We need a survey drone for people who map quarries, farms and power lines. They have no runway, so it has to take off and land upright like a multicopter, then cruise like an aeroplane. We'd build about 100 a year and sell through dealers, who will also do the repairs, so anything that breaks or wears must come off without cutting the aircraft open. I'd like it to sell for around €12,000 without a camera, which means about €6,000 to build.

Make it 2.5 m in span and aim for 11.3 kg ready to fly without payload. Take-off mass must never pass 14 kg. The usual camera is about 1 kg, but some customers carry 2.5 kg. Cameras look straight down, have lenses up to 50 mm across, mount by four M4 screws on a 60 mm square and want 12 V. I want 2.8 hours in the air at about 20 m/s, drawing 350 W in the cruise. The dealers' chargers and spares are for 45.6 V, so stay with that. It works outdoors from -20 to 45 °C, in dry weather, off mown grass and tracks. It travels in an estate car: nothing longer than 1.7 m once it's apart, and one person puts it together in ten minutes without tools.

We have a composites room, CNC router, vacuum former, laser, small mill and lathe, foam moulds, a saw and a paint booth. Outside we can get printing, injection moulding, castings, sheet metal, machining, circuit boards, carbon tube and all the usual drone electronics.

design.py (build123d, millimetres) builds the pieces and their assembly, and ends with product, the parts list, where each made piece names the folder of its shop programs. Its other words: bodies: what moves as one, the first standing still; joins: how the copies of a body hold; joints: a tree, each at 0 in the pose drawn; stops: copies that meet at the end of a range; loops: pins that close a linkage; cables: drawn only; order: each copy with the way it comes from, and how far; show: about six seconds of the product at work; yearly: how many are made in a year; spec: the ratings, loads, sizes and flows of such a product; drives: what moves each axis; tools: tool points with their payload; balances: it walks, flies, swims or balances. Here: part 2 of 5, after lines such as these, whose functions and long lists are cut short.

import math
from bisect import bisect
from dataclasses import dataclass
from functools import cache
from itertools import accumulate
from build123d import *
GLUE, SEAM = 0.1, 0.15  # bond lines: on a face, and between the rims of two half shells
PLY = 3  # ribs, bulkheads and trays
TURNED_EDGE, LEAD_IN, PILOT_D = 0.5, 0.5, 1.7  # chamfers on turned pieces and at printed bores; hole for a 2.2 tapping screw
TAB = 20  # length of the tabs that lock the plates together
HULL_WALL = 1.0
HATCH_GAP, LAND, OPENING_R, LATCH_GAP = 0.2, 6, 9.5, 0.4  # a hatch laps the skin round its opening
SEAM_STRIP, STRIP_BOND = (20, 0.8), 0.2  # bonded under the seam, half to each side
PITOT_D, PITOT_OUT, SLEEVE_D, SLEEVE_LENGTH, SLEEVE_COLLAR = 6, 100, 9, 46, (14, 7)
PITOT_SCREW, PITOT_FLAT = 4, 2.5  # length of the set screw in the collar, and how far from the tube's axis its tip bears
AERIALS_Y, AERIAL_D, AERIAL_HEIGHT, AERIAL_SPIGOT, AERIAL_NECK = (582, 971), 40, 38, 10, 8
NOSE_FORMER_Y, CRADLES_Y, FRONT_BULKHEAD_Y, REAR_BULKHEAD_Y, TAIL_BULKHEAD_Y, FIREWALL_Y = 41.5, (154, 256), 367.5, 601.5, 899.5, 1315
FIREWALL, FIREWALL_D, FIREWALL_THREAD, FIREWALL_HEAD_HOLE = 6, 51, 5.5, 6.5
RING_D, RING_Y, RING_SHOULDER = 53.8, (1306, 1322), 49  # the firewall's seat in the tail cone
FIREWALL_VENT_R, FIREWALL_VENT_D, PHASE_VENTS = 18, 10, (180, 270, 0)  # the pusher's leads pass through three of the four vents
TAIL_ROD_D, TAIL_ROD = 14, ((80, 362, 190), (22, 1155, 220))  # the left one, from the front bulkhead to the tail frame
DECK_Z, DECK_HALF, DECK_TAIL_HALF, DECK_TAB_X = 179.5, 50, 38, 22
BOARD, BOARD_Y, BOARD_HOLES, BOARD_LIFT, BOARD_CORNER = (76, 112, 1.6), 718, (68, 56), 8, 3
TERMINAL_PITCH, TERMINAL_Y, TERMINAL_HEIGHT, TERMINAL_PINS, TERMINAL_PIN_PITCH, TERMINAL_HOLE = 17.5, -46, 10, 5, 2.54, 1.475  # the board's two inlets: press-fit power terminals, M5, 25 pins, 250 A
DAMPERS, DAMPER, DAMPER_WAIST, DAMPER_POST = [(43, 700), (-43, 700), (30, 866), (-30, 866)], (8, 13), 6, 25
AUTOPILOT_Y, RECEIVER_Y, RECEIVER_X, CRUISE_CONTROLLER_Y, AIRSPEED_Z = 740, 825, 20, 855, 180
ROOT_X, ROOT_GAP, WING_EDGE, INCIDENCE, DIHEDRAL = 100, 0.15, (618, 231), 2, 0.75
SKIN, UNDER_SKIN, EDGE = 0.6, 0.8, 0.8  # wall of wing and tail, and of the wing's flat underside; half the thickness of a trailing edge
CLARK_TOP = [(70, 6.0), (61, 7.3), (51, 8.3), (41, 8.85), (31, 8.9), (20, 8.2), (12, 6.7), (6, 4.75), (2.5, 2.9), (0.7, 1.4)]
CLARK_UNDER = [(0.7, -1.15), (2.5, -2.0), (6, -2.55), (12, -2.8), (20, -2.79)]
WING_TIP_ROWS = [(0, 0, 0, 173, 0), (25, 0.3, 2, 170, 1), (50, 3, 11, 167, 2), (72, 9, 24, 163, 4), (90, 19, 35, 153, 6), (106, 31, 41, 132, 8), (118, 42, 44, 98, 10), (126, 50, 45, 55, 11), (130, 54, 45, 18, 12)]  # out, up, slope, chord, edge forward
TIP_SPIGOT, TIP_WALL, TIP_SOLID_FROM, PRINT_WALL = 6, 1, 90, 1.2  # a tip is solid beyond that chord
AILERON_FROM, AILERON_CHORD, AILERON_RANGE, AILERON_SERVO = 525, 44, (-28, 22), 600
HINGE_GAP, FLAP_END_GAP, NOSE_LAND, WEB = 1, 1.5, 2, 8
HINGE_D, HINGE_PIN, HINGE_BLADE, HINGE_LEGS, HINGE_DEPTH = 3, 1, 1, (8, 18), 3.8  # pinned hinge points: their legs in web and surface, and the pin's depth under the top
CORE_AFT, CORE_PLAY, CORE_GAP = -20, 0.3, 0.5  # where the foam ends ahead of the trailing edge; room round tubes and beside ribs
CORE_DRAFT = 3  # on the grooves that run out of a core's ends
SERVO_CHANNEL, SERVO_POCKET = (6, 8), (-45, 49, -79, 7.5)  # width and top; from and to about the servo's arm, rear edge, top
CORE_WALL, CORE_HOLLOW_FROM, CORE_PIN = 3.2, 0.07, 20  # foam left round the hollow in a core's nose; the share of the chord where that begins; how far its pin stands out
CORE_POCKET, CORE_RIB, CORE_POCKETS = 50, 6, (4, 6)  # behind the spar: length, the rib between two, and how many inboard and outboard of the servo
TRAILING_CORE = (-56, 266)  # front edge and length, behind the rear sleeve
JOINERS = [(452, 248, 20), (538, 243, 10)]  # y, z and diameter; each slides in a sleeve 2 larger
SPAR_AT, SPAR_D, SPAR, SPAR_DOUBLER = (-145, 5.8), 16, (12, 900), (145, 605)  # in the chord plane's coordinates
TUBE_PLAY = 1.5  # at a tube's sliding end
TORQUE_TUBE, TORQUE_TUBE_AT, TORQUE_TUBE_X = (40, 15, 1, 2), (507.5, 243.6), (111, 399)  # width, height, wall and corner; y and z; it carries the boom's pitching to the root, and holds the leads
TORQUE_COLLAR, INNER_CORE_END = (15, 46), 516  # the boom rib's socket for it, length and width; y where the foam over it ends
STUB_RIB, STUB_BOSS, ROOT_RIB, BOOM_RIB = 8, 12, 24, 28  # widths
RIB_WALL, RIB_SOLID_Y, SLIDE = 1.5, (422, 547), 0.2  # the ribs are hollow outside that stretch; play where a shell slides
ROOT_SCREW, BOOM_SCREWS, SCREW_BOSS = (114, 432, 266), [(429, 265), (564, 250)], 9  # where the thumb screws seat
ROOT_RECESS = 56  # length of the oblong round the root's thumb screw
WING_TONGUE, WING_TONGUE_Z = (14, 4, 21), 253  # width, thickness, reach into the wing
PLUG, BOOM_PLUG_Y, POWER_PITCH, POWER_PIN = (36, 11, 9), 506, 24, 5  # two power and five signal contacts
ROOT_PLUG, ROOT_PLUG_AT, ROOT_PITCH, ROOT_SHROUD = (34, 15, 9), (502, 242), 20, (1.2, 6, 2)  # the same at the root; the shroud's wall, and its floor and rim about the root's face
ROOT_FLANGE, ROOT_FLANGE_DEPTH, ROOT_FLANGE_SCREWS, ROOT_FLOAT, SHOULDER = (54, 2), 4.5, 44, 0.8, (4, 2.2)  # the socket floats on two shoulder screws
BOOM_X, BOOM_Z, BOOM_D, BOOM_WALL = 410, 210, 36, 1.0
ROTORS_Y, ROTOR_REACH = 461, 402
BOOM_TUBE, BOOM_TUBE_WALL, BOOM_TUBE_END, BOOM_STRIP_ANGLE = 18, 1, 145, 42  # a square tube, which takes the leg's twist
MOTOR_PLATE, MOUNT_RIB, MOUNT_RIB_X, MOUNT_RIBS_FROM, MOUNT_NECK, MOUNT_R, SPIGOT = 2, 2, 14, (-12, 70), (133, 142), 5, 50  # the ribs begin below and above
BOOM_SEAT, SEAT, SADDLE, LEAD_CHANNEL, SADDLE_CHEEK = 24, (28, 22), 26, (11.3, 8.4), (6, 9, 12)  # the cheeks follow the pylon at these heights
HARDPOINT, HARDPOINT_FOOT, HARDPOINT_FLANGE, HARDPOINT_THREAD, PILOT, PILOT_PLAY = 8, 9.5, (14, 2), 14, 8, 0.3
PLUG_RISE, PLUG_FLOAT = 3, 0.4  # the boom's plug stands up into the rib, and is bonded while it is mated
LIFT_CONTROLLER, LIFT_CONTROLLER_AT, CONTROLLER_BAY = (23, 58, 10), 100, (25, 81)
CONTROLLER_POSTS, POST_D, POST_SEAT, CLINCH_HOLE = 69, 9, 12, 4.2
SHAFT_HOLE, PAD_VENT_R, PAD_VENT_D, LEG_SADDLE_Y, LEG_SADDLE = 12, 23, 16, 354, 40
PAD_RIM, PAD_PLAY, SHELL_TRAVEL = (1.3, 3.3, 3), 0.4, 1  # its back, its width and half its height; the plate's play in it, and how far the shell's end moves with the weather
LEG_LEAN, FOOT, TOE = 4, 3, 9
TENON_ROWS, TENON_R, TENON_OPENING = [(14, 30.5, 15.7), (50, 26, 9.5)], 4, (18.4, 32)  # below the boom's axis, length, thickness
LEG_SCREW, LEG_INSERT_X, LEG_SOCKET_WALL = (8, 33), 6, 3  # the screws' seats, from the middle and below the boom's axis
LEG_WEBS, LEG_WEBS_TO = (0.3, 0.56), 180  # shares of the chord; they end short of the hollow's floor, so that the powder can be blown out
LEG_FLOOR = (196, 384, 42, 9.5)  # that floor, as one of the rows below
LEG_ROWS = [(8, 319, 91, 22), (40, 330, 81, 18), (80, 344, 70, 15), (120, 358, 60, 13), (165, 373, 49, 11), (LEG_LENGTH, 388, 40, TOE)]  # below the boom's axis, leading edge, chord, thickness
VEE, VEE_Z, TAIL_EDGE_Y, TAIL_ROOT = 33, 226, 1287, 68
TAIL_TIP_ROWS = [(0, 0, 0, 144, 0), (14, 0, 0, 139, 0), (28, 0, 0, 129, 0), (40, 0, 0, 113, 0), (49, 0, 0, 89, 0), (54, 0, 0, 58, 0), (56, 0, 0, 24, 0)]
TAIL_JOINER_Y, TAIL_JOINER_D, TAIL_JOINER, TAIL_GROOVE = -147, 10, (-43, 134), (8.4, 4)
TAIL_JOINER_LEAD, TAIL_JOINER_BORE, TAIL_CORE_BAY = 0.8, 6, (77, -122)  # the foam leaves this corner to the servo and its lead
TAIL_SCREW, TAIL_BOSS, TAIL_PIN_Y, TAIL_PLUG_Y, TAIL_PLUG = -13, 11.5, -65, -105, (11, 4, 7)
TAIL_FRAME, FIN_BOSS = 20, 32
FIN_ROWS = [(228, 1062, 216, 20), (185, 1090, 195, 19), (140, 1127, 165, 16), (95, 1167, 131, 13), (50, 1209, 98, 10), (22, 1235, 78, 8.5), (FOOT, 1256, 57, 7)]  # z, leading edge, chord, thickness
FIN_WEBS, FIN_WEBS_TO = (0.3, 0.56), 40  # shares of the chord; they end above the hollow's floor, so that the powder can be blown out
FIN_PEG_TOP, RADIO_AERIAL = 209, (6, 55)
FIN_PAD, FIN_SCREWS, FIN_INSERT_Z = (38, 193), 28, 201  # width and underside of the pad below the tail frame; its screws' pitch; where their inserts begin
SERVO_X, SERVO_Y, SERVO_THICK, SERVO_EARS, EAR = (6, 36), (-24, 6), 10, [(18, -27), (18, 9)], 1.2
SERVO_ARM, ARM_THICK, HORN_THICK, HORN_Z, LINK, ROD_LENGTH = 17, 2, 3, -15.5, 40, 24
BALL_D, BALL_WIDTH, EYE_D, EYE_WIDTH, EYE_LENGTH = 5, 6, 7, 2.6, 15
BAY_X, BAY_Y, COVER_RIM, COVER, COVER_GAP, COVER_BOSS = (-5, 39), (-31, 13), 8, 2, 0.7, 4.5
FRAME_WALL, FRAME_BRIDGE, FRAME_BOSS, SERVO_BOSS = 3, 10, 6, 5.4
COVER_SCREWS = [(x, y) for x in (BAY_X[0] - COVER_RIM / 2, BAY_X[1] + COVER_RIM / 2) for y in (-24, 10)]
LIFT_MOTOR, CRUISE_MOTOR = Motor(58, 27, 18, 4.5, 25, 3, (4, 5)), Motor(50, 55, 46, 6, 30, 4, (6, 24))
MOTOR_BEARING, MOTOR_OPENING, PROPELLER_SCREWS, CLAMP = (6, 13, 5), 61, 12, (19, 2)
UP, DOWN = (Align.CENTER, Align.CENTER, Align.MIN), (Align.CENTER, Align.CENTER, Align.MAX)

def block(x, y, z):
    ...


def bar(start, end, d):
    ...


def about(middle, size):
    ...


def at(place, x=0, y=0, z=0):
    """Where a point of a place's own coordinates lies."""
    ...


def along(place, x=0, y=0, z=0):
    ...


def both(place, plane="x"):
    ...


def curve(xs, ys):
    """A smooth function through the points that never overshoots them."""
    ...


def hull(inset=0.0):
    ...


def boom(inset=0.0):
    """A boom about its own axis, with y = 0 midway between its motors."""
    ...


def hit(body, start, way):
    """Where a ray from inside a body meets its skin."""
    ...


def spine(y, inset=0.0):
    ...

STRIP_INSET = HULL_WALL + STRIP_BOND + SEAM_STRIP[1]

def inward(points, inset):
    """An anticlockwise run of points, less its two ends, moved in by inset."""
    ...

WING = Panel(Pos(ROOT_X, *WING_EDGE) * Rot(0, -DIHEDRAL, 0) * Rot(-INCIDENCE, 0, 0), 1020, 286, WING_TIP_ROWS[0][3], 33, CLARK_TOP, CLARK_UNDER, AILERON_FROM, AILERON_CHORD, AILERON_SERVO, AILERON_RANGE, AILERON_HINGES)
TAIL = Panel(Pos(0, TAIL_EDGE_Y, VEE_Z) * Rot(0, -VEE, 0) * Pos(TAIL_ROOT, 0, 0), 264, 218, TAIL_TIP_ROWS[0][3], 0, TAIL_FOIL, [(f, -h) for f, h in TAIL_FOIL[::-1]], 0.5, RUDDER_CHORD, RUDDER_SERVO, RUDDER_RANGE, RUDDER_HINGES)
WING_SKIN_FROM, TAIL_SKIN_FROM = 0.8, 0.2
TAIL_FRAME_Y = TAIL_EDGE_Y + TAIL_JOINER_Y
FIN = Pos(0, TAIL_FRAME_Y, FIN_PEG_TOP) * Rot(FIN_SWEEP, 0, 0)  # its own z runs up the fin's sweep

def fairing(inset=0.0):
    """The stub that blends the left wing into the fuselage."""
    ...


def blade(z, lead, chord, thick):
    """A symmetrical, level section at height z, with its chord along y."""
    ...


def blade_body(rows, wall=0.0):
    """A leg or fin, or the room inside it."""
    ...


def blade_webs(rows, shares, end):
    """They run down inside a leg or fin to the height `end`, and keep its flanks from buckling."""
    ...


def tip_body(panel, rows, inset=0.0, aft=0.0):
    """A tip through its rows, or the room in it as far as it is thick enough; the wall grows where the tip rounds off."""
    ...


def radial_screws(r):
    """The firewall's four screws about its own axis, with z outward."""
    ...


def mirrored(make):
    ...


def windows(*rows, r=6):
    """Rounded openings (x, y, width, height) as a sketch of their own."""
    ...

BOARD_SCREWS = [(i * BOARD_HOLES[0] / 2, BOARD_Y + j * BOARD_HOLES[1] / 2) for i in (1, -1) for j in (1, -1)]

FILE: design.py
def make_equipment_deck():
    front, rear = REAR_BULKHEAD_Y + PLY / 2, TAIL_BULKHEAD_Y - PLY / 2
    side = [(DECK_HALF, front), (DECK_HALF, rear - 100), (DECK_TAIL_HALF, rear)]
    with BuildPart() as deck:
        with BuildSketch():
            Polygon(*side, *((-x, y) for x, y in side[::-1]), align=None)
            with Locations((0, front), (0, rear)), GridLocations(2 * DECK_TAB_X, 0, 2, 1):
                Rectangle(TAB, 2 * PLY)
            with Locations(BOARD_SCREWS + DAMPERS):
                Circle(3.4 / 2, mode=Mode.SUBTRACT)
            add(windows((0, 636, 76, 46), (0, BOARD_Y + 16, 48, 130), r=12), mode=Mode.SUBTRACT)
        extrude(amount=PLY / 2, both=True)
    return deck.part


def make_avionics_tray():
    with BuildPart() as tray:
        with BuildSketch() as outline:
            (front_x, front_y), _, (rear_x, rear_y), _ = DAMPERS
            side = [(front_x + 7, front_y - 10), (rear_x + 9, rear_y + 9)]
            Polygon(*side, *((-x, y) for x, y in side[::-1]), align=None)
            fillet(outline.vertices(), 6)
            with Locations(DAMPERS):
                Circle(3.4 / 2, mode=Mode.SUBTRACT)
            add(windows((33, 750, 12, 60), (-33, 750, 12, 60), (0, AUTOPILOT_Y, 24, 60)), mode=Mode.SUBTRACT)
        extrude(amount=PLY / 2, both=True)
    return tray.part


def make_power_board():
    with BuildPart() as board:
        with BuildSketch():
            RectangleRounded(*BOARD[:2], BOARD_CORNER)
            with GridLocations(*BOARD_HOLES, 2, 2):
                Circle(3.2 / 2, mode=Mode.SUBTRACT)
            with Locations((0, TERMINAL_Y)), GridLocations(TERMINAL_PITCH, 0, 2, 1), GridLocations(TERMINAL_PIN_PITCH, TERMINAL_PIN_PITCH, TERMINAL_PINS, TERMINAL_PINS):
                Circle(TERMINAL_HOLE / 2, mode=Mode.SUBTRACT)
        extrude(amount=BOARD[2])
    return board.part


FIREWALL_THREADS = radial_screws(FIREWALL_D / 2)
RING_SEAT, RING_ENDS = FIREWALL_D + 2 * GLUE, [FIREWALL_Y - y for y in RING_Y[::-1]]  # in the firewall's coordinates, whose z runs forward


def make_firewall_ring():  # bonded in the tail cone; its shoulder takes the thrust, and the screws' heads bear on it
    rear, front = RING_ENDS
    with BuildPart() as seat:
        with BuildSketch(Plane.XZ):
            Polygon((RING_SHOULDER / 2, front), (RING_SHOULDER / 2, FIREWALL / 2), (RING_SEAT / 2, FIREWALL / 2), (RING_SEAT / 2, rear + TURNED_EDGE), (RING_SEAT / 2 + TURNED_EDGE, rear),
                    (RING_D / 2, rear), (RING_D / 2, front - TURNED_EDGE), (RING_D / 2 - TURNED_EDGE, front), align=None)
        revolve(axis=Axis.Z)
        with Locations(radial_screws(RING_D / 2)):
            Cylinder(3.4 / 2, 6, mode=Mode.SUBTRACT)
    return seat.part


def make_firewall():  # comes out aft with the pusher's motor on it
    with BuildPart() as firewall:
        with BuildSketch():
            Circle(FIREWALL_D / 2)
            Circle(SHAFT_HOLE / 2, mode=Mode.SUBTRACT)
            with PolarLocations(CRUISE_MOTOR.circle / 2, 4, 45):
                Circle(4.5 / 2, mode=Mode.SUBTRACT)
            with PolarLocations(FIREWALL_VENT_R, 4):
                Circle(FIREWALL_VENT_D / 2, mode=Mode.SUBTRACT)
        extrude(amount=FIREWALL / 2, both=True)
        with Locations(FIREWALL_THREADS):
            Cylinder(3 / 2, 2 * FIREWALL_THREAD, mode=Mode.SUBTRACT)  # M3
            Cylinder(2.5 / 2, FIREWALL_THREAD + 1, align=DOWN, mode=Mode.SUBTRACT)
    return firewall.part


PITOT_LOCK = Pos(0, -PITOT_FLAT - PITOT_SCREW, SLEEVE_COLLAR[1] / 2) * Rot(90, 0, 0)  # under the sleeve's collar, with z outward


def make_pitot_sleeve():
    with BuildPart() as sleeve:
        with Locations((0, 0, -SLEEVE_LENGTH)):
            Cylinder(SLEEVE_D / 2, SLEEVE_LENGTH, align=UP)
        Cylinder(SLEEVE_COLLAR[0] / 2, SLEEVE_COLLAR[1], align=UP)
        ends = sleeve.edges().filter_by(GeomType.CIRCLE).sort_by(Axis.Z)
        chamfer([ends[0], ends[-1]], TURNED_EDGE)
        Cylinder((PITOT_D + GLUE) / 2, 3 * SLEEVE_LENGTH, mode=Mode.SUBTRACT)
        add(bar(at(PITOT_LOCK, z=1), at(PITOT_LOCK, z=-PITOT_SCREW), 3), mode=Mode.SUBTRACT)  # M3
    return sleeve.part


def aerial_place(y):
    return Pos(0, y, round(spine(y - AERIAL_D / 2).Z + PRINT_WALL + HATCH_GAP, 1))


def aerial_seat(y):
    with BuildPart() as seat:
        Cylinder(AERIAL_D / 2, 10, align=DOWN)
        add(aerial_place(y).inverse() * hull(-HATCH_GAP), mode=Mode.SUBTRACT)
        Cylinder(AERIAL_SPIGOT / 2, AERIAL_NECK, align=DOWN)
        Hole(6.5 / 2)  # for an SMA bulkhead socket, 1/4-36
    return seat.part


def make_front_aerial_seat():
    return aerial_seat(AERIALS_Y[0])


def make_rear_aerial_seat():
    return aerial_seat(AERIALS_Y[1])


def joiner_bores(start, end):
    return [bar((start, y, z), (end, y, z), d + 2 + 2 * GLUE) for y, z, d in JOINERS]


ROOT_FACE = ROOT_X + ROOT_GAP
ROOT_JOINT = Pos(ROOT_FACE, *ROOT_PLUG_AT) * Rot(0, 90, 0)  # the socket looks along its z
FLANGE_SCREWS = [Pos(0, y, -ROOT_FLANGE_DEPTH) for y in about(0, ROOT_FLANGE_SCREWS)]


def root_plug_seat(play):
    """The room for half a root connector, under z = 0, with the holes for its two inserts."""
    with BuildPart() as room:
        for length, r, depth in ((ROOT_FLANGE[0], 5, ROOT_FLANGE_DEPTH), (ROOT_PLUG[0], 3, STUB_BOSS)):
            with BuildSketch():
                RectangleRounded(ROOT_PLUG[1] + 2 * play, length + 2 * play, r + play)
            extrude(amount=-depth)
        with Locations(FLANGE_SCREWS):
            Cylinder(4 / 2, 5, align=DOWN)  # for M3 heat-set inserts
    return room.part


def tongue_slot(x, play):
    return block(x, about(ROOT_SCREW[1], WING_TONGUE[0] + 2 * play), about(WING_TONGUE_Z, WING_TONGUE[1] + 2 * play))


def lightening(x, *holes):
    """Long holes across a thick rib: from y, to y, z, diameter."""
    with BuildPart() as cores:
        with BuildSketch(Plane.YZ.offset(x[0])):
            for front, rear, z, d in holes:
                with Locations(((front + rear) / 2, z)):
                    SlotOverall(rear - front, d)
        extrude(amount=x[1] - x[0])
    return cores.part


@cache
def make_left_stub_rib():
    through = (ROOT_X - 20, ROOT_X + 20)
    fairing()
    with BuildPart() as rib:
        add(block((ROOT_FACE - STUB_RIB, ROOT_FACE), (300, 590), (200, 300)))
        add(block((ROOT_FACE - STUB_BOSS, ROOT_FACE), about(ROOT_PLUG_AT[0], ROOT_FLANGE[0]), (200, 300)))
        add(fairing(HULL_WALL + GLUE), mode=Mode.INTERSECT)
        add([*joiner_bores(*through), ROOT_JOINT * root_plug_seat(ROOT_FLOAT + GLUE), tongue_slot(through, GLUE)], mode=Mode.SUBTRACT)
        add(lightening(through, (342, 372, 243, 16), (376, 418, 247, 25)), mode=Mode.SUBTRACT)
    return rib.part


def make_right_stub_rib():
    return mirrored(make_left_stub_rib)


WING_TONGUE_HEAD = 3


def make_wing_tongue():  # its head bears behind the stub rib, and the root's thumb screw runs in it
    width, thick, reach = WING_TONGUE
    with BuildPart() as tongue:
        with BuildSketch() as outline:
            with Locations((-STUB_RIB, 0)):
                Rectangle(STUB_RIB + reach, width, align=(Align.MIN, Align.CENTER))
                Rectangle(WING_TONGUE_HEAD, width + 3, align=(Align.MAX, Align.CENTER))
            chamfer(outline.vertices().group_by(Axis.X)[-1], 2)
        extrude(amount=thick / 2, both=True)
        with Locations((ROOT_SCREW[0] - ROOT_FACE, 0, thick / 2)):
            Hole(4 / 2)  # M4
    return tongue.part


TAIL_RODS = both(Plane(TAIL_ROD[0], z_dir=Vector(TAIL_ROD[1]) - Vector(TAIL_ROD[0])).location)
TAIL_ROD_LENGTH = round(math.dist(*TAIL_ROD))


def make_tail_frame():  # takes the tail joiners and the fin's peg, and slides on the tail rods
    y = about(TAIL_FRAME_Y, TAIL_FRAME)
    with BuildPart() as frame:
        add(block((-60, 60), y, (150, 300)))
        add(hull(HULL_WALL + GLUE), mode=Mode.INTERSECT)
        add(block(about(0, SEAM_STRIP[0] + 2 * GLUE), about(TAIL_FRAME_Y, 2 * TAIL_FRAME), (150, 300)) - hull(STRIP_INSET + GLUE), mode=Mode.SUBTRACT)
        add([bar(at(p, s * (TAIL_JOINER[0] - 1), TAIL_JOINER_Y), at(p, 0, TAIL_JOINER_Y), TAIL_JOINER_D + 0.3) for p, s in zip(both(TAIL.place), (1, -1))], mode=Mode.SUBTRACT)
        add([bar(at(rod), at(rod, z=TAIL_ROD_LENGTH), TAIL_ROD_D + 0.3) for rod in TAIL_RODS], mode=Mode.SUBTRACT)
        add(bar((0, TAIL_FRAME_Y, 180), (0, TAIL_FRAME_Y, 220), AERIAL_SPIGOT + 2 * GLUE), mode=Mode.SUBTRACT)
        for d, depth in ((4, 5), (3.3, 8)):  # for M3 heat-set inserts, which take the fin's screws
            add([bar((x, TAIL_FRAME_Y, 190), (x, TAIL_FRAME_Y, FIN_INSERT_Z + depth), d) for x in about(0, FIN_SCREWS)], mode=Mode.SUBTRACT)
        with BuildSketch(Plane.XZ.offset(-TAIL_FRAME_Y)):
            with Locations((0, 238)):
                SlotOverall(50, 26, rotation=90)
        extrude(amount=TAIL_FRAME, both=True, mode=Mode.SUBTRACT)
    return frame.part


def make_ventral_fin():
    with BuildPart() as fin, Locations(FIN.inverse()):
        add(blade_body(FIN_ROWS))
        add(blade_body(FIN_ROWS, PRINT_WALL).cut(block((-20, 20), about(TAIL_FRAME_Y, FIN_BOSS), (182, 240)), blade_webs(FIN_ROWS, FIN_WEBS, FIN_WEBS_TO)), mode=Mode.SUBTRACT)
        add(block(about(0, FIN_PAD[0]), about(TAIL_FRAME_Y, TAIL_FRAME), (FIN_PAD[1], FIN_PEG_TOP)))
        add(hull(-GLUE), mode=Mode.SUBTRACT)
        for x in about(0, FIN_SCREWS):
            add(bar((x, TAIL_FRAME_Y, FIN_PAD[1] - 1), (x, TAIL_FRAME_Y, FIN_INSERT_Z), 3.4), mode=Mode.SUBTRACT)
        add(bar((0, TAIL_FRAME_Y, 184), (0, TAIL_FRAME_Y, FIN_PEG_TOP), AERIAL_SPIGOT))
        add(bar((0, TAIL_FRAME_Y, 180), (0, TAIL_FRAME_Y, FIN_PEG_TOP), RADIO_AERIAL[0] + 2 * GLUE), mode=Mode.SUBTRACT)
    return fin.part


def foot(lead, chord, thick):
    with BuildPart() as pad:
        extrude(Face(blade(0, lead, chord, thick)), amount=FOOT, dir=(0, 0, 1))
    return pad.part


def make_fin_foot():
    return foot(0, *FIN_ROWS[-1][2:])


# ---------------------------------------------------------------- wing and tail panels

def servo_bay(panel):
    """The opening for a servo, seen along the panel's z."""
    middle = at(panel.servo, sum(BAY_X) / 2, sum(BAY_Y) / 2)
    with BuildSketch() as bay:
        with Locations(Pos(middle.X, middle.Y) * Rot(0, 0, panel.on_edge(0).orientation.Z)):
            RectangleRounded(BAY_X[1] - BAY_X[0], BAY_Y[1] - BAY_Y[0], 2)
        with Locations([(p.X, p.Y) for p in (at(panel.servo, *screw) for screw in COVER_SCREWS)]):
            Circle(COVER_BOSS / 2 + 0.35)
    return bay.sketch


def wing_openings(side):
    """All that is routed out of a wing skin, in the chord plane."""
    flat = lambda *point: tuple(at(WING.place.inverse(), *point))[:2]
    with BuildSketch() as openings:
        if side > 0:
            with Locations([flat(BOOM_X, *screw) for screw in BOOM_SCREWS]):
                Circle(SCREW_BOSS / 2 + 0.75)
            with Locations(Pos(flat(*ROOT_SCREW)) * Pos(0, ROOT_RECESS / 2 - SCREW_BOSS)):
                SlotOverall(ROOT_RECESS, SCREW_BOSS + 2 * SHELL_TRAVEL + 2 * GLUE, rotation=90)
        else:
            with Locations([flat(BOOM_X, y, BOOM_Z + BOOM_SEAT) for y, _ in BOOM_SCREWS]):
                RectangleRounded(SEAT[0] + 1, SEAT[1] + 1, 2)
            with Locations(flat(BOOM_X, BOOM_PLUG_Y, BOOM_Z + BOOM_SEAT)):
                RectangleRounded(PLUG[1] + 2, PLUG[0] + 2, 2)
            add(servo_bay(WING))
    return openings.sketch


def skin(panel, side, start, aft=0.0, wall=SKIN):
    """The top (1) or under (-1) skin of a panel."""
    end = panel.length - GLUE
    with BuildPart() as sheet:
        add(panel.body(start, end, SKIN - wall, aft))
        add(panel.body(start - 1, end + 1, SKIN, aft + 0.5), mode=Mode.SUBTRACT)
        split(bisect_by=Plane.XY.offset(side * SEAM / 2), keep=Keep.TOP if side > 0 else Keep.BOTTOM)
    return sheet.part


AILERON_CORNER = 2


def wing_skin(side):
    with BuildPart() as sheet:
        add(skin(WING, side, WING_SKIN_FROM, wall=SKIN if side > 0 else UNDER_SKIN))
        with BuildSketch():
            add(wing_openings(side))
            with Locations(WING.on_edge(WING.flap_from) * Pos(0, WING.cut)):
                RectangleRounded(WING.length, WING.root_chord, AILERON_CORNER, align=(Align.MIN, Align.MIN))
        extrude(amount=40, both=True, mode=Mode.SUBTRACT)
    return sheet.part


@cache
def make_left_wing_top_skin():
    return wing_skin(1)


@cache
def make_left_wing_under_skin():
    return wing_skin(-1)


def make_right_wing_top_skin():
    return mirrored(make_left_wing_top_skin)


def make_right_wing_under_skin():
    return mirrored(make_left_wing_under_skin)


def wing_room(x, aft, inset=GLUE, y=(300, 640)):
    """The room between the wing's skins, over a stretch of the aircraft's x."""
    return (WING.place * WING.body(x[0] - ROOT_X - 3, x[1] - ROOT_X + 3, SKIN + inset, aft)) & block(x, y, (200, 300))


def rib_pocket(x, y):
    return wing_room(x, -26, RIB_WALL, y)


def torque_bore(x):
    width, height, _, corner = TORQUE_TUBE
    with BuildPart() as bore:
        with BuildSketch(Plane.YZ.offset(x[0])), Locations(TORQUE_TUBE_AT):
            RectangleRounded(width + 2 * GLUE, height + 2 * GLUE, corner + GLUE)
        extrude(amount=x[1] - x[0])
    return bore.part


def spar_bore(start, end):
    return bar((start, *SPAR_AT), (end, *SPAR_AT), SPAR_D + 2 * GLUE)


@cache
def make_left_root_rib():  # sleeves, spar and torque tube are bonded in it, and the skins slide over it
    x, through = (ROOT_FACE, ROOT_FACE + ROOT_RIB), (ROOT_X - 1, ROOT_X + 40)
    seat, hollow = Vector(ROOT_SCREW), (x[0] + RIB_WALL, through[1])
    with BuildPart() as rib:
        add(wing_room(x, -20, SLIDE))
        add([rib_pocket(hollow, (300, RIB_SOLID_Y[0])), rib_pocket(hollow, (RIB_SOLID_Y[1], 640))], mode=Mode.SUBTRACT)
        add(bar(seat, seat - Vector(0, 0, 9), SCREW_BOSS))
        add([*joiner_bores(*through), tongue_slot(through, 2 * GLUE), bar(seat, seat - Vector(0, 0, 20), 4.4)], mode=Mode.SUBTRACT)
        add([ROOT_JOINT * Rot(180, 0, 0) * root_plug_seat(SLIDE), torque_bore((TORQUE_TUBE_X[0] - GLUE, through[1]))], mode=Mode.SUBTRACT)
        add(WING.place * spar_bore(SPAR[0] - CORE_GAP, ROOT_RIB + 2), mode=Mode.SUBTRACT)
    return rib.part


def make_right_root_rib():
    return mirrored(make_left_root_rib)


SLEEVE_END, JOINER_END, JOINER_PLAY = BOOM_X + 2.25, BOOM_X + 0.5, 0.1  # the joiners stop 1.75 short of the bores' floors
COLLAR_X = BOOM_X - BOOM_RIB / 2 - TORQUE_COLLAR[0]


@cache
def make_left_boom_rib():  # the boom hangs from it; the skins are bonded to it, and sleeves, spar and torque tube in it
    x, through, seat = about(BOOM_X, BOOM_RIB), about(BOOM_X, BOOM_RIB + 2), Plane((BOOM_X, 0, BOOM_Z + BOOM_SEAT))
    pilot, socket_back = HARDPOINT + PILOT_PLAY, PLUG_RISE + PLUG[2] + GLUE
    with BuildPart() as rib:
        add(wing_room(x, -20))
        add([rib_pocket(half, (300, BOOM_SCREWS[0][0] - SEAT[1] / 2)) for half in ((through[0], BOOM_X - RIB_WALL / 2), (BOOM_X + RIB_WALL / 2, through[1]))], mode=Mode.SUBTRACT)
        add(wing_room((COLLAR_X, x[0]), -20, y=about(TORQUE_TUBE_AT[0], TORQUE_COLLAR[1])))
        with BuildSketch(seat), Locations([(0, y) for y, _ in BOOM_SCREWS]):
            RectangleRounded(*SEAT, 2)
        extrude(amount=4)
        for y, top in BOOM_SCREWS:
            add(bar((BOOM_X, y, seat.origin.Z), (BOOM_X, y, top), SCREW_BOSS))
            add(bar((BOOM_X, y, seat.origin.Z), (BOOM_X, y, top), 4.4), mode=Mode.SUBTRACT)
        with BuildSketch(seat):  # a hole and a slot for the boom's two pilots
            with Locations((0, BOOM_SCREWS[0][0])):
                Circle(pilot / 2)
            with Locations((0, BOOM_SCREWS[1][0])):
                SlotOverall(pilot + 1, pilot, rotation=90)
        extrude(amount=PILOT + 0.5, mode=Mode.SUBTRACT)
        chamfer([edge for face in rib.faces().filter_by(Plane.XY).group_by(Axis.Z)[0] for wire in face.inner_wires() for edge in wire.edges()], LEAD_IN)
        add([*joiner_bores(x[0] - 1, SLEEVE_END), WING.place * spar_bore(0, WING.length), torque_bore((COLLAR_X - 1, TORQUE_TUBE_X[1] + GLUE))], mode=Mode.SUBTRACT)
        add(bar((BOOM_X, *JOINERS[0][:2]), (through[1], *JOINERS[0][:2]), JOINERS[0][2] - 2), mode=Mode.SUBTRACT)
        for play, top in ((GLUE, socket_back), (PLUG_FLOAT, PLUG_RISE)):
            add(seat.location * block(about(0, PLUG[1] + 2 * play), about(BOOM_PLUG_Y, PLUG[0] + 2 * play), (-1, top)), mode=Mode.SUBTRACT)
        add(lightening(through, (*about(BOOM_PLUG_Y, PLUG[0] - 2), seat.origin.Z + socket_back + 2.5, 8)), mode=Mode.SUBTRACT)
    return rib.part


def make_right_boom_rib():
    return mirrored(make_left_boom_rib)


def channel(x, y, width, top, draft=CORE_DRAFT):
    """A groove along a core, open underneath, with draft all round."""
    with BuildPart() as groove:
        for z in (top, -20):
            spread = 2 * (top - z) * math.tan(math.radians(draft))
            with BuildSketch(Plane.XY.offset(z)), Locations((sum(x) / 2, y)):
                Rectangle(x[1] - x[0] + spread, width + spread)
        loft()
    return groove.part


INNER_CORE = ROOT_GAP + ROOT_RIB + SHELL_TRAVEL, BOOM_X - ROOT_X - BOOM_RIB / 2 - CORE_GAP
OUTER_CORE = BOOM_X - ROOT_X + BOOM_RIB / 2 + 2 * CORE_GAP, WING.length - TIP_SPIGOT - GLUE
CHANNEL_Y = BOOM_PLUG_Y - WING_EDGE[0]


def core_hollow(x, rear):
    """Lightens a core ahead of its tubes; it follows the skins, and narrows outboard."""
    top, under, wall = curve(*zip(*CLARK_TOP[::-1])), curve(*zip(*CLARK_UNDER)), SKIN + GLUE + CORE_WALL - EDGE / 4
    with BuildPart() as hollow:
        for end, draft in zip(x, (0, 2)):
            chord = WING.chord(end)
            lead, last = WING.edge(end) - chord, 100 * (rear - draft - WING.edge(end) + chord) / chord
            shares = [100 * CORE_HOLLOW_FROM + f * (last - 100 * CORE_HOLLOW_FROM) for f in (1, 0.55, 0.22, 0)]
            roof = [(lead + share / 100 * chord, top(share) / 100 * chord - wall) for share in shares]
            floor = [(roof[-1][0], under(shares[-1]) / 100 * chord + wall), (roof[0][0], WING.flank(-1, roof[0][0] - WING.edge(end), wall + EDGE / 2)[1])]
            with BuildSketch(Plane.YZ.offset(end)) as section:
                Polygon(*roof, *floor, align=None)
                fillet(section.vertices(), 2)
        loft(ruled=True)
    return hollow.part


def inner_core_hollow():
    return core_hollow((INNER_CORE[0] - CORE_PIN, INNER_CORE[1] + 1), JOINERS[0][0] - WING_EDGE[0] - JOINERS[0][2] / 2 - 2 * CORE_WALL)


def outer_core_hollow():
    return core_hollow((OUTER_CORE[0] - CORE_PIN, OUTER_CORE[1] + 1), SPAR_AT[0] - SPAR_D / 2 - 1.5 * CORE_WALL)


def inner_core_grooves():
    """For the main sleeve, the spar and the torque tube."""
    x = INNER_CORE[0] - 1, INNER_CORE[1] + 1
    beyond = x[0] - 5, x[1] + 5
    tubes = [([at(WING.place.inverse(), ROOT_X + end, y, z) for end in beyond], d + 2) for y, z, d in JOINERS[:1]] + [([Vector(end, *SPAR_AT) for end in beyond], SPAR_D)]
    with BuildPart() as grooves:
        for ends, d in tubes:
            shoulder = Vector(d / 2 + CORE_PLAY, 0).rotate(Axis.Z, CORE_DRAFT)
            toe = shoulder + Vector(0, -40).rotate(Axis.Z, CORE_DRAFT)
            for end, plane in zip(ends, beyond):
                with BuildSketch(Plane.YZ.offset(plane)), Locations((ends[0].Y, end.Z)):
                    Circle(d / 2 + CORE_PLAY)
                    Polygon((shoulder.X, shoulder.Y), (-shoulder.X, shoulder.Y), (-toe.X, toe.Y), (toe.X, toe.Y), align=None)
            loft()
        add(block(beyond, (tubes[0][0][0].Y, SPAR_AT[0]), (-20, SPAR_AT[1] + SPAR_D / 4)))
        add(channel(x, SPAR_AT[0], 100, 30), mode=Mode.INTERSECT)
        add(WING.place.inverse() * Pos(ROOT_X, 0, TORQUE_TUBE_AT[1]) * channel(x, TORQUE_TUBE_AT[0], TORQUE_TUBE[0] + 2 * CORE_PLAY, TORQUE_TUBE[1] / 2 + CORE_PLAY, CORE_DRAFT + INCIDENCE))
    return grooves.part


@cache
def make_left_inner_core():  # rigid foam that backs both skins and their seam
    with BuildPart() as core:
        add(WING.body(*INNER_CORE, SKIN + GLUE, CORE_AFT))
        add([inner_core_grooves(), inner_core_hollow()], mode=Mode.SUBTRACT)
        split(bisect_by=Plane.XZ.offset(WING_EDGE[0] - INNER_CORE_END))
        add(block((COLLAR_X - ROOT_X - CORE_GAP, WING.length), (SPAR_AT[0], 0), (-20, 30)), mode=Mode.SUBTRACT)
    return core.part


def make_right_inner_core():
    return mirrored(make_left_inner_core)


def outer_core_grooves():
    """For the servo, for its lead with a loop of slack, and for lightness."""
    (start, end, rear, top), pitch = SERVO_POCKET, CORE_POCKET + CORE_RIB
    pockets = [first + k * pitch for first, count in zip((OUTER_CORE[0] + CORE_RIB, AILERON_SERVO + end + CORE_RIB), CORE_POCKETS) for k in range(count)]
    with BuildPart() as grooves:
        add([block((x, x + CORE_POCKET), (SPAR_AT[0] + SPAR_D / 2 + CORE_RIB - 2, WING.edge(x) + WING.cut - WEB - CORE_RIB), (-20, 30)) for x in pockets])
        add(Pos(0, 0, -SKIN - 2 * GLUE - CORE_WALL) * WING.body(*OUTER_CORE), mode=Mode.INTERSECT)
        add(channel((OUTER_CORE[0] - 1, AILERON_SERVO), CHANNEL_Y, *SERVO_CHANNEL))
        add(block((AILERON_SERVO + start, AILERON_SERVO + end), (SPAR_AT[0], rear), (-20, top)))
    return grooves.part


@cache
def make_left_outer_core():  # slides on the spar and bears on it
    with BuildPart() as core:
        add(WING.body(*OUTER_CORE, SKIN + GLUE, CORE_AFT))
        add(WING.on_edge(WING.flap_from) * block((-1, WING.length), (WING.cut - WEB - GLUE, 0), (-20, 20)), mode=Mode.SUBTRACT)
        add([spar_bore(OUTER_CORE[0] - 1, SPAR[1] + 2 * TUBE_PLAY), outer_core_grooves(), outer_core_hollow()], mode=Mode.SUBTRACT)
    return core.part


def make_right_outer_core():
    return mirrored(make_left_outer_core)


def tip(panel, rows):
    """A hollow tip with a spigot that enters the skins, about the trailing edge at the panel's end."""
    shift = Pos(-panel.length, -panel.edge(panel.length), 0)
    with BuildPart() as cap:
        add(tip_body(panel, rows))
        add(shift * panel.body(panel.length - TIP_SPIGOT, panel.length + 2, SKIN + GLUE, panel.cut - 1))
        add(shift * panel.body(panel.length - TIP_SPIGOT - 1, panel.length, SKIN + GLUE + PRINT_WALL, panel.cut - 1 - PRINT_WALL), mode=Mode.SUBTRACT)
        add(tip_body(panel, rows, TIP_WALL, -22) & block((2, 200), (-300, 0), (-50, 100)), mode=Mode.SUBTRACT)
        with BuildSketch(Plane.YZ):
            with Locations((-0.45 * panel.tip_chord - 4, (panel.top[2][1] + panel.under[-1][1]) / 200 * panel.tip_chord * 0.8)):
                SlotOverall(26, 6)  # lets the powder out
        extrude(amount=TIP_SPIGOT + 1, both=True, mode=Mode.SUBTRACT)
    return cap.part


@cache
def make_left_wing_tip():
    return tip(WING, WING_TIP_ROWS)


def make_right_wing_tip():
    return mirrored(make_left_wing_tip)


def flap_section(panel):
    """Its nose has a land at the hinge line, and is bevelled above and below by its travel."""
    nose, z, (down, up) = -panel.flap_chord, panel.pivot[1], (math.tan(math.radians(abs(angle))) for angle in panel.travel)
    corner = lambda side, bevel: panel.flank(side, nose + (abs(panel.flank(side, nose)[1] - z) - NOSE_LAND / 2) * bevel)
    return [(0, EDGE), corner(1, up), (nose, z + NOSE_LAND / 2), (nose, z - NOSE_LAND / 2), corner(-1, down), (0, -EDGE)]


def web_section(panel):
    return [panel.flank(side, y, SKIN + GLUE) for side, y in ((1, panel.cut), (1, panel.cut - WEB), (-1, panel.cut - WEB), (-1, panel.cut))]


def web_length(panel):
    return panel.flap_length - 2 * (TIP_SPIGOT - 1)


def hinge_holes(panel, way):
    """Mouth, way in, diameter and depth of the holes for the hinges' legs, in the control surface (1) or the web (-1)."""
    return [(at(place), along(place, y=way), HINGE_D + 2 * GLUE, HINGE_LEGS[way > 0] + 2) for place in panel.hinge_places()]

def strip(section, length, holes=()):
    with BuildPart() as piece:
        with BuildSketch(Plane.YZ):
            Polygon(*section, align=None)
        extrude(amount=length / 2, both=True)
        for mouth, way, d, depth in holes:
            add(bar(mouth, mouth + way * depth, d), mode=Mode.SUBTRACT)
    return piece.part


def make_aileron():
    return strip(flap_section(WING), WING.flap_length, hinge_holes(WING, 1))


def trailing_section():
    return [WING.flank(side, y, SKIN + GLUE) for side, y in ((1, CORE_AFT), (1, TRAILING_CORE[0]), (-1, TRAILING_CORE[0]), (-1, CORE_AFT))]


def make_trailing_core():  # a foam wedge behind the rear sleeve
    return strip(trailing_section(), TRAILING_CORE[1])


def make_wing_web():
    return strip(web_section(WING), web_length(WING), hinge_holes(WING, -1))


@cache
def make_left_tail_top_skin():
    return skin(TAIL, 1, TAIL_SKIN_FROM, TAIL.cut)


@cache
def make_left_tail_under_skin():
    with BuildPart() as sheet:
        add(skin(TAIL, -1, TAIL_SKIN_FROM, TAIL.cut))
        extrude(servo_bay(TAIL), amount=20, both=True, mode=Mode.SUBTRACT)
    return sheet.part


def make_right_tail_top_skin():
    return mirrored(make_left_tail_top_skin)


def make_right_tail_under_skin():
    return mirrored(make_left_tail_under_skin)


TAIL_ROOT_RIB = TAIL_SKIN_FROM + PLY / 2


def make_tail_root_rib():
    with BuildPart() as rib:
        with BuildSketch():
            add(Face(TAIL.foil(TAIL.chord(TAIL_ROOT_RIB + PLY / 2), SKIN + GLUE, TAIL.cut)))
            with Locations((TAIL_JOINER_Y, 0)):
                Circle(TAIL_JOINER_D / 2 + GLUE, mode=Mode.SUBTRACT)
            with Locations((TAIL_PIN_Y, 0)):
                Circle(4 / 2 + GLUE, mode=Mode.SUBTRACT)
            with Locations((TAIL_PLUG_Y, 0)):
                Rectangle(TAIL_PLUG[0] + 2 * GLUE, TAIL_PLUG[1] + 2 * GLUE, mode=Mode.SUBTRACT)
        extrude(amount=PLY / 2, both=True)
    return rib.part


def tail_joiner_bore(start=0.0):
    return bar((start, TAIL_JOINER_Y, 0), (TAIL_JOINER[1] + CORE_GAP, TAIL_JOINER_Y, 0), TAIL_JOINER_D + 2 * GLUE)


@cache
def make_tail_core():  # rigid foam, the same on both sides
    with BuildPart() as core:
        add(TAIL.body(TAIL_SKIN_FROM + PLY + GLUE, TAIL.length - TIP_SPIGOT - GLUE, SKIN + GLUE, TAIL.cut - WEB - GLUE))
        add([block((0, TAIL_CORE_BAY[0]), (TAIL_CORE_BAY[1], 0), (-20, 20)), tail_joiner_bore()], mode=Mode.SUBTRACT)
    return core.part


@cache
def make_left_tail_tip():
    return tip(TAIL, TAIL_TIP_ROWS)


def make_right_tail_tip():
    return mirrored(make_left_tail_tip)


@cache
def make_left_tail_root():
    start, seat = 20 - TAIL_ROOT, Vector(TAIL_SCREW, TAIL_JOINER_Y, TAIL_BOSS)
    with BuildPart() as root:
        add(TAIL.body(start, 0))
        room = TAIL.body(start - 1, -PRINT_WALL, PRINT_WALL, -22)
        webs = [block((start - 2, 1), about(y, width), (-20, 20)) for y, width in ((TAIL_JOINER_Y, 16), (TAIL_PLUG_Y, 16), (TAIL_PIN_Y, 9))]
        add(room.cut(*webs), mode=Mode.SUBTRACT)
        add(TAIL.place.inverse() * hull(-GLUE), mode=Mode.SUBTRACT)
        add(bar(seat, seat - Vector(0, 0, 4), SCREW_BOSS))
        add([bar(seat, seat - Vector(0, 0, 5), 4), bar(seat, seat - Vector(0, 0, TAIL_BOSS), 3.3)], mode=Mode.SUBTRACT)  # for an M3 heat-set insert
        add([bar((x, y, 0), (1, y, 0), d) for x, y, d in ((start, TAIL_JOINER_Y, TAIL_JOINER_D + 0.3), (-14, TAIL_PIN_Y, 4.3), (start, TAIL_PLUG_Y, 4))], mode=Mode.SUBTRACT)
        add(block((-TAIL_PLUG[2] - GLUE, 1), about(TAIL_PLUG_Y, TAIL_PLUG[0] + 2 * GLUE), about(0, TAIL_PLUG[1] + 2 * GLUE)), mode=Mode.SUBTRACT)
    return root.part


def make_right_tail_root():
    return mirrored(make_left_tail_root)


TAIL_GROOVE_AT = TAIL_SCREW - TAIL_JOINER[0]


def make_tail_joiner():  # the thumb screw's tip locks in its groove
    with BuildPart() as joiner:
        Cylinder(TAIL_JOINER_D / 2, TAIL_JOINER[1] - TAIL_JOINER[0], align=UP)
        chamfer(joiner.edges().filter_by(GeomType.CIRCLE), TAIL_JOINER_LEAD)
        Cylinder(TAIL_JOINER_BORE / 2, TAIL_JOINER[1] - TAIL_JOINER[0], align=UP, mode=Mode.SUBTRACT)
        with BuildSketch(Plane.XY.offset(TAIL_GROOVE_AT)):
            Circle(TAIL_JOINER_D)
            Circle(TAIL_GROOVE[0] / 2, mode=Mode.SUBTRACT)
        extrude(amount=TAIL_GROOVE[1] / 2, both=True, mode=Mode.SUBTRACT)
    return joiner.part


def make_ruddervator():
    return strip(flap_section(TAIL), TAIL.flap_length, hinge_holes(TAIL, 1))


def make_tail_web():
    return strip(web_section(TAIL), web_length(TAIL), hinge_holes(TAIL, -1))


SERVO_AXIS_Z = SERVO_THICK / 2
BALL_X, BALL_Z = -(ARM_THICK + BALL_WIDTH) / 2, SERVO_AXIS_Z - SERVO_ARM


def make_servo_frame():  # bonded inside the skin; the cover's screws bite in its bosses
    front, width = COVER_SCREWS[0][1] - COVER_RIM / 2, BAY_X[1] - BAY_X[0]
    with BuildPart() as frame:
        with BuildSketch():
            with Locations((0, front)):
                RectangleRounded(width + 2 * COVER_RIM, BAY_Y[1] + FRAME_BRIDGE - front, 2, align=(Align.CENTER, Align.MIN))
            with Locations((0, BAY_Y[1])):
                RectangleRounded(width, 60, 2, align=(Align.CENTER, Align.MAX), mode=Mode.SUBTRACT)
        extrude(amount=FRAME_WALL)
        with Locations([(x - sum(BAY_X) / 2, y) for x, y in COVER_SCREWS]):
            Cylinder(SERVO_BOSS / 2, FRAME_BOSS, align=UP)
            Cylinder(PILOT_D / 2, FRAME_BOSS, align=UP, mode=Mode.SUBTRACT)
    return frame.part


@cache
def make_left_servo_cover():  # carries the servo; its bosses pass the skin and seat on the frame
    floor = Plane.XY.offset(-COVER_GAP)
    with BuildPart() as cover:
        with BuildSketch(floor):
            with Locations((sum(BAY_X) / 2, BAY_Y[0] - 2)):
                RectangleRounded(BAY_X[1] - BAY_X[0] + 2 * COVER_RIM, BAY_Y[1] - BAY_Y[0] + 2 + COVER_RIM, 4, align=(Align.CENTER, Align.MIN))
            SlotOverall(24, ARM_THICK + 1.6, rotation=90, mode=Mode.SUBTRACT)
        extrude(amount=-COVER)
        chamfer(cover.faces().sort_by(Axis.Z)[0].outer_wire().edges(), 0.8)
        add(block(SERVO_X, SERVO_Y, (-COVER_GAP, 0)))
        for places, d, top, bore in ((COVER_SCREWS, COVER_BOSS, SKIN + GLUE, 2.5), (SERVO_EARS, SERVO_BOSS, SERVO_AXIS_Z - EAR / 2, PILOT_D)):
            with Locations(floor), Locations(places):
                Cylinder(d / 2, COVER_GAP + top, align=UP)
                Cylinder(bore / 2, 2 * SERVO_THICK, mode=Mode.SUBTRACT)
    return cover.part


def make_right_servo_cover():
    return mirrored(make_left_servo_cover)


def make_horn():  # its eye lies under the hinge line
    heel, toe = 9, 29
    with BuildPart() as horn:
        with BuildSketch(Plane.YZ):
            with Locations((0, HORN_Z)):
                Circle(3.2)
            Polygon((-2.4, HORN_Z + 2), (1.4, HORN_Z - 2.8), (toe - 3, -1.5), (heel + 1, -1.5), align=None)
            with Locations((0, HORN_Z)):
                Circle(2.2 / 2, mode=Mode.SUBTRACT)
        extrude(amount=HORN_THICK / 2, both=True)
        with BuildSketch(Plane.XY.offset(-GLUE)):
            with Locations((0, (heel + toe) / 2)):
                RectangleRounded(14, toe - heel, 3)
        extrude(amount=-1.5)
    return horn.part


# ---------------------------------------------------------------- booms

def boom_openings(side):
    """All that is routed out of a boom's half."""
    with BuildSketch() as openings:
        if side > 0:
            with Locations((0, ROTOR_REACH), (0, -ROTOR_REACH)):
                SlotCenterToCenter(2 * SHELL_TRAVEL, MOTOR_OPENING, rotation=90)
            with Locations([(0, y - ROTORS_Y) for y, _ in BOOM_SCREWS]):
                RectangleRounded(SEAT[0] + 1, SEAT[1] + 1, 2)
            with Locations((0, BOOM_PLUG_Y - ROTORS_Y)):
                RectangleRounded(PLUG[1] + 1.6, PLUG[0] + 1.6, 2)
        else:
            with Locations((0, ROTOR_REACH), (0, -ROTOR_REACH)), PolarLocations(LIFT_MOTOR.circle / 2, 4, 45):
                Circle(7 / 2)  # a key reaches the motor's screws, and air its windings
            with Locations((0, LEG_SADDLE_Y - ROTORS_Y)):
                RectangleRounded(*TENON_OPENING, TENON_R + 1)
            with GridLocations(0, 2 * (ROTOR_REACH - LIFT_CONTROLLER_AT), 1, 2):
                RectangleRounded(CONTROLLER_BAY[0], CONTROLLER_BAY[1] + 2 * SHELL_TRAVEL, 4)
    return openings.sketch


def boom_half(side):
    with BuildPart() as half:
        add(boom())
        add(boom(BOOM_WALL), mode=Mode.SUBTRACT)
        split(bisect_by=Plane.XY.offset(side * SEAM / 2), keep=Keep.TOP if side > 0 else Keep.BOTTOM)
        extrude(boom_openings(side), amount=40, both=True, mode=Mode.SUBTRACT)
    return half.part


def make_boom_top_half():
    return boom_half(1)


def make_boom_under_half():
    return boom_half(-1)


CONTROLLER_SCREWS = [(0, y) for y in about(LIFT_CONTROLLER_AT, CONTROLLER_POSTS)]


def make_controller_cover():  # lies flush in the boom's underside, on two posts
    motor = Pos(0, ROTOR_REACH, 0)
    with BuildPart() as cover:
        with BuildSketch(Plane.XY.offset(-MOTOR_PLATE / 2)):
            with Locations((0, LIFT_CONTROLLER_AT)):
                RectangleRounded(CONTROLLER_BAY[0] - 1, CONTROLLER_BAY[1] - 1, 3.5)
        extrude(amount=-BOOM_D)
        add(motor * boom(COVER), mode=Mode.SUBTRACT)
        with Locations((0, 0, -MOTOR_PLATE / 2)), Locations(CONTROLLER_SCREWS):
            Cylinder(POST_D / 2, BOOM_D / 2, align=DOWN)
        add(motor * boom(), mode=Mode.INTERSECT)
        with Locations((0, 0, -POST_SEAT)), Locations(CONTROLLER_SCREWS):
            Cylinder(3.4 / 2, BOOM_D, mode=Mode.SUBTRACT)
            Cylinder(6.2 / 2, BOOM_D, align=DOWN, mode=Mode.SUBTRACT)
        with BuildSketch(Plane.XY.offset(-BOOM_D)):
            with Locations((0, LIFT_CONTROLLER_AT)), GridLocations(8, 25, 2, 2):
                SlotOverall(20, 3, rotation=90)  # cooling air
        extrude(amount=BOOM_D, mode=Mode.SUBTRACT)
    return cover.part


SPIGOT_HALF, MOUNT_END = BOOM_TUBE / 2 - BOOM_TUBE_WALL - GLUE, BOOM_TUBE_END + SPIGOT


@cache
def pad_edge():
    """Where the inside of the shell meets its seam, from the pad's nose along one side."""
    ray = lambda y, way: hit(boom(BOOM_WALL), (0.01, y - ROTOR_REACH, 0), way) + Vector(0, ROTOR_REACH, 0)
    side = [ray(0, (math.sin(k * math.pi / 12), -math.cos(k * math.pi / 12), 0)) for k in range(-1, 7)]
    return side + [ray(y, (1, 0, 0)) for y in (10, 20, 30, 42, 56, 74, 95, 120, 150, MOUNT_END, MOUNT_END + 20)]


def pad_outline(inset, short=0.0):
    """That line moved in, and shortened at the nose."""
    nose, *side = inward(pad_edge(), inset)
    side = [(p.X, p.Y + short * max(p.Y / nose.Y, 0)) for p in side]
    rim = Edge.make_spline([*(Vector(-x, y) for x, y in side[::-1]), Vector(0, nose.Y + short), *map(Vector, side)])
    return Face(Wire([rim, Edge.make_line(rim @ 1, rim @ 0)]))


@cache
def mount_outline():
    """The plate follows the shell round the pad, and necks down to the spigot."""
    neck = [(SPIGOT_HALF, MOUNT_END + 1), (SPIGOT_HALF, MOUNT_NECK[1]), (7 * MOUNT_RIB_X - 6 * SPIGOT_HALF, 7 * MOUNT_NECK[0] - 6 * MOUNT_NECK[1]), (50, -50)]
    with BuildSketch() as outline:
        Polygon(*neck[::-1], *((-x, y) for x, y in neck), align=None)
        fillet(outline.vertices().group_by(Axis.Y)[2], MOUNT_R)
        add(pad_outline(PAD_RIM[0] + PAD_PLAY, SHELL_TRAVEL), mode=Mode.INTERSECT)
    return outline.sketch


@cache
def make_left_pad_rim():  # bonded under the pad's seam; the motor mount's plate slides in its groove
    back, width, height = PAD_RIM
    with BuildPart() as rim:
        add(block((GLUE, 50), (-50, MOUNT_NECK[0] - GLUE), about(0, 2 * height)))
        add(Pos(0, ROTOR_REACH, 0) * boom(BOOM_WALL + GLUE), mode=Mode.INTERSECT)
        extrude(pad_outline(back), amount=MOTOR_PLATE / 2 + GLUE, both=True, mode=Mode.SUBTRACT)
        extrude(pad_outline(width, SHELL_TRAVEL), amount=2 * height, both=True, mode=Mode.SUBTRACT)
        add(block((0, MOUNT_RIB_X + PAD_PLAY), (0, MOUNT_END), about(0, 4 * height)), mode=Mode.SUBTRACT)
    return rim.part


def make_right_pad_rim():
    return mirrored(make_left_pad_rim)


def mount_ribs(start):
    """Two ribs that pass the controller on either side, and close in to enter the tube."""
    flank = [(MOUNT_RIB_X, start), (MOUNT_RIB_X, MOUNT_NECK[0]), (SPIGOT_HALF, MOUNT_NECK[1]), (SPIGOT_HALF, MOUNT_END)]
    inner = [(x - MOUNT_RIB, y - 0.3 * MOUNT_RIB * (y in MOUNT_NECK)) for x, y in flank]
    with BuildSketch() as ribs:
        Polygon(*flank, *inner[::-1], align=None)
        fillet(ribs.vertices().filter_by_position(Axis.Y, start + 1, MOUNT_END - 1), MOUNT_R)
        mirror(about=Plane.YZ)
    return ribs.sketch


def make_motor_mount():  # one piece from the motor into the boom's tube; it also cools the controller
    with BuildPart() as mount:
        extrude(mount_outline(), amount=MOTOR_PLATE / 2, both=True)
        for way, start in zip((-1, 1), MOUNT_RIBS_FROM):
            extrude(mount_ribs(start), amount=BOOM_TUBE / 2, dir=(0, 0, way))
            with Locations((0, BOOM_TUBE_END, way * (SPIGOT_HALF + 1))):
                Box(BOOM_TUBE, SPIGOT, 2, align=(Align.CENTER, Align.MIN, Align.CENTER), mode=Mode.SUBTRACT)  # the tube stops on this step
        with BuildSketch():
            Circle(SHAFT_HOLE / 2)
            with PolarLocations(LIFT_MOTOR.circle / 2, 4, 45):
                Circle(3.4 / 2)
            with PolarLocations(PAD_VENT_R, 4):
                Circle(PAD_VENT_D / 2)
            with Locations(CONTROLLER_SCREWS):
                Circle(CLINCH_HOLE / 2)
        extrude(amount=MOTOR_PLATE, both=True, mode=Mode.SUBTRACT)
    return mount.part


SADDLE_D = BOOM_D - 2 * BOOM_WALL - 3 * GLUE
BOOM_STRIP_R, BOOM_STRIP_LENGTH = BOOM_D / 2 - BOOM_WALL - GLUE - SEAM_STRIP[1], 2 * (ROTOR_REACH - MOUNT_NECK[0])  # inside


def make_boom_strip():  # bonded under the seam, between the two pads
    with BuildPart() as backing:
        with BuildSketch(Plane.XY.rotated((0, -BOOM_STRIP_ANGLE / 2, 0))), Locations((BOOM_STRIP_R, 0)):
            Rectangle(SEAM_STRIP[1], BOOM_STRIP_LENGTH, align=(Align.MIN, Align.CENTER))
        revolve(axis=Axis.Y, revolution_arc=BOOM_STRIP_ANGLE)
    return backing.part


def saddle(length=SADDLE):
    """A collar between the boom's tube and its shell, with a seat for the seam strip and a channel for the leads on each side."""
    strip_room = 2 * SADDLE_D / 2 * math.sin(math.radians(BOOM_STRIP_ANGLE / 2)) + 0.5
    cheek = [(hit(boom(BOOM_WALL + 1.5 * GLUE), (0.01, 0, z), (1, 0, 0)).X, z) for z in SADDLE_CHEEK]
    with BuildPart() as collar:
        with BuildSketch(Plane.XZ):
            Circle(SADDLE_D / 2)
            Polygon(*cheek, *((-x, z) for x, z in cheek[::-1]), align=None)
            Rectangle(BOOM_D, strip_room, mode=Mode.SUBTRACT)
            Circle(BOOM_STRIP_R - GLUE)
            with PolarLocations(LEAD_CHANNEL[0], 2):
                RectangleRounded(10, LEAD_CHANNEL[1], 1.5, align=(Align.MIN, Align.CENTER), mode=Mode.SUBTRACT)
        extrude(amount=length / 2, both=True)
    return collar.part


def tube_way(y):
    """The boom tube's bore from one face to another, with a lead-in at each."""
    with BuildPart() as bore:
        for end, grow in ((y[0], LEAD_IN), (y[0] + LEAD_IN, 0), (y[1] - LEAD_IN, 0), (y[1], LEAD_IN)):
            with BuildSketch(Plane.XZ.offset(-end)):
                RectangleRounded(BOOM_TUBE + 2 * (GLUE + grow), BOOM_TUBE + 2 * (GLUE + grow), 1 + grow)
        loft(ruled=True)
    return bore.part


def make_boom_core():  # holds both hardpoints and the plug, and alone is bonded to the shell; its wide seats keep the boom from rolling
    ys, plug_y, plug_back = [y - ROTORS_Y for y, _ in BOOM_SCREWS], BOOM_PLUG_Y - ROTORS_Y, BOOM_SEAT + PLUG_RISE - PLUG[2] - GLUE
    on_tube = BOOM_TUBE / 2 + GLUE
    with BuildPart() as core:
        with Locations([(0, y, 0) for y in ys]):
            add(saddle())
        with BuildSketch(Plane.XY.offset(BOOM_SEAT)), Locations([(0, y) for y in ys]):
            RectangleRounded(*SEAT, 2)
        extrude(amount=LEAD_CHANNEL[1] / 2 + 2 - BOOM_SEAT)
        add(block(about(0, PLUG[1]), ys, (on_tube, on_tube + 1.5)))
        with Locations([(0, y, on_tube) for y in about(plug_y, PLUG[0] + 1)]):  # the plug stands on its ends, with its leads free beneath it
            Box(PLUG[1] + 4, 5, plug_back + 3 - on_tube, align=UP)
        with Locations((0, plug_y, plug_back)):
            Box(PLUG[1] + 2 * PLUG_FLOAT, PLUG[0] + 2 * PLUG_FLOAT, PLUG[2], align=UP, mode=Mode.SUBTRACT)
        add([tube_way(about(y, SADDLE)) for y in ys], mode=Mode.SUBTRACT)
        with Locations([(0, y, HARDPOINT_FOOT + HARDPOINT_FLANGE[1]) for y in ys]):
            Cylinder(HARDPOINT / 2 + GLUE, BOOM_SEAT, align=UP, mode=Mode.SUBTRACT)
            Cylinder(HARDPOINT_FLANGE[0] / 2 + 2 * GLUE, BOOM_D, align=DOWN, mode=Mode.SUBTRACT)  # the way in
    return core.part


LEG_SCREWS = [Pos(0, 0, -LEG_SCREW[1]) * Rot(0, turn, 0) for turn in (90, -90)]  # about the tenon, with z outward


def tenon(play=0.0):
    with BuildPart() as stub:
        for depth, length, thick in TENON_ROWS:
            with BuildSketch(Plane.XY.offset(-depth)):
                RectangleRounded(thick + 2 * play, length + 2 * play, TENON_R + play)
        loft()
    return stub.part


def make_leg_saddle():  # bonded round the tube; the leg is screwed on its tenon
    with BuildPart() as collar:
        add(saddle(LEG_SADDLE))
        add(tube_way(about(0, LEG_SADDLE)), mode=Mode.SUBTRACT)
        with Locations(Rot(0, LEG_LEAN, 0)):
            add(tenon())
            with Locations(LEG_SCREWS[0]):
                Cylinder(4 / 2, BOOM_D, mode=Mode.SUBTRACT)  # for an M3 heat-set insert from each side
    return collar.part


HARDPOINT_LENGTH = BOOM_SEAT + PILOT - HARDPOINT_FOOT


def make_hardpoint():  # its end is the pilot that finds the wing's rib before the plug does
    with BuildPart() as hardpoint:
        Cylinder(HARDPOINT / 2, HARDPOINT_LENGTH, align=UP)
        Cylinder(HARDPOINT_FLANGE[0] / 2, HARDPOINT_FLANGE[1], align=UP)
        chamfer(hardpoint.edges().sort_by(Axis.Z)[-1], 2 * TURNED_EDGE)
        Cylinder(3.3 / 2, HARDPOINT_LENGTH, align=UP, mode=Mode.SUBTRACT)
        with Locations((0, 0, HARDPOINT_LENGTH)):
            Hole(4 / 2, HARDPOINT_THREAD)  # M4
    return hardpoint.part


def make_leg():
    cradle_at = lambda d: bar((0, 250, 0), (0, 500, 0), d)
    (*rows, toe, hollow_end), (floor, floor_length, _) = [(-z, *rest) for z, *rest in (*LEG_ROWS, LEG_FLOOR)], TENON_ROWS[-1]
    socket = block(about(0, BOOM_D), (250, LEG_SADDLE_Y + TENON_ROWS[0][1] / 2 + LEG_SOCKET_WALL), (-floor - LEG_SOCKET_WALL, 0))
    vents = [(LEG_SADDLE_Y + y, depth) for y, depth in ((-floor_length / 4, floor), (floor_length / 3, floor), (floor_length + 2, BOOM_D / 2))]
    with BuildPart() as leg:
        add(blade_body([*rows, toe]))
        add(blade_body([*rows, hollow_end, toe], PRINT_WALL).cut(cradle_at(BOOM_D + 5), socket, blade_webs([*rows, toe], LEG_WEBS, -LEG_WEBS_TO)), mode=Mode.SUBTRACT)
        add(cradle_at(BOOM_D + 2 * SLIDE), mode=Mode.SUBTRACT)
        with Locations((0, LEG_SADDLE_Y, 0)):
            add(tenon(SLIDE), mode=Mode.SUBTRACT)
            with Locations(LEG_SCREWS), Locations((0, 0, LEG_SCREW[0])):  # sunk flush
                Cylinder(3.4 / 2, 2 * LEG_SOCKET_WALL, mode=Mode.SUBTRACT)
                Cylinder(6.2 / 2, 2 * LEG_SOCKET_WALL, align=UP, mode=Mode.SUBTRACT)
        add([bar((0, y, 1 - depth), (0, y, -depth - LEG_SOCKET_WALL - 1), 5) for y, depth in vents], mode=Mode.SUBTRACT)  # let the powder out
    return leg.part


def make_leg_foot():
    return foot(0, *LEG_ROWS[-1][2:])
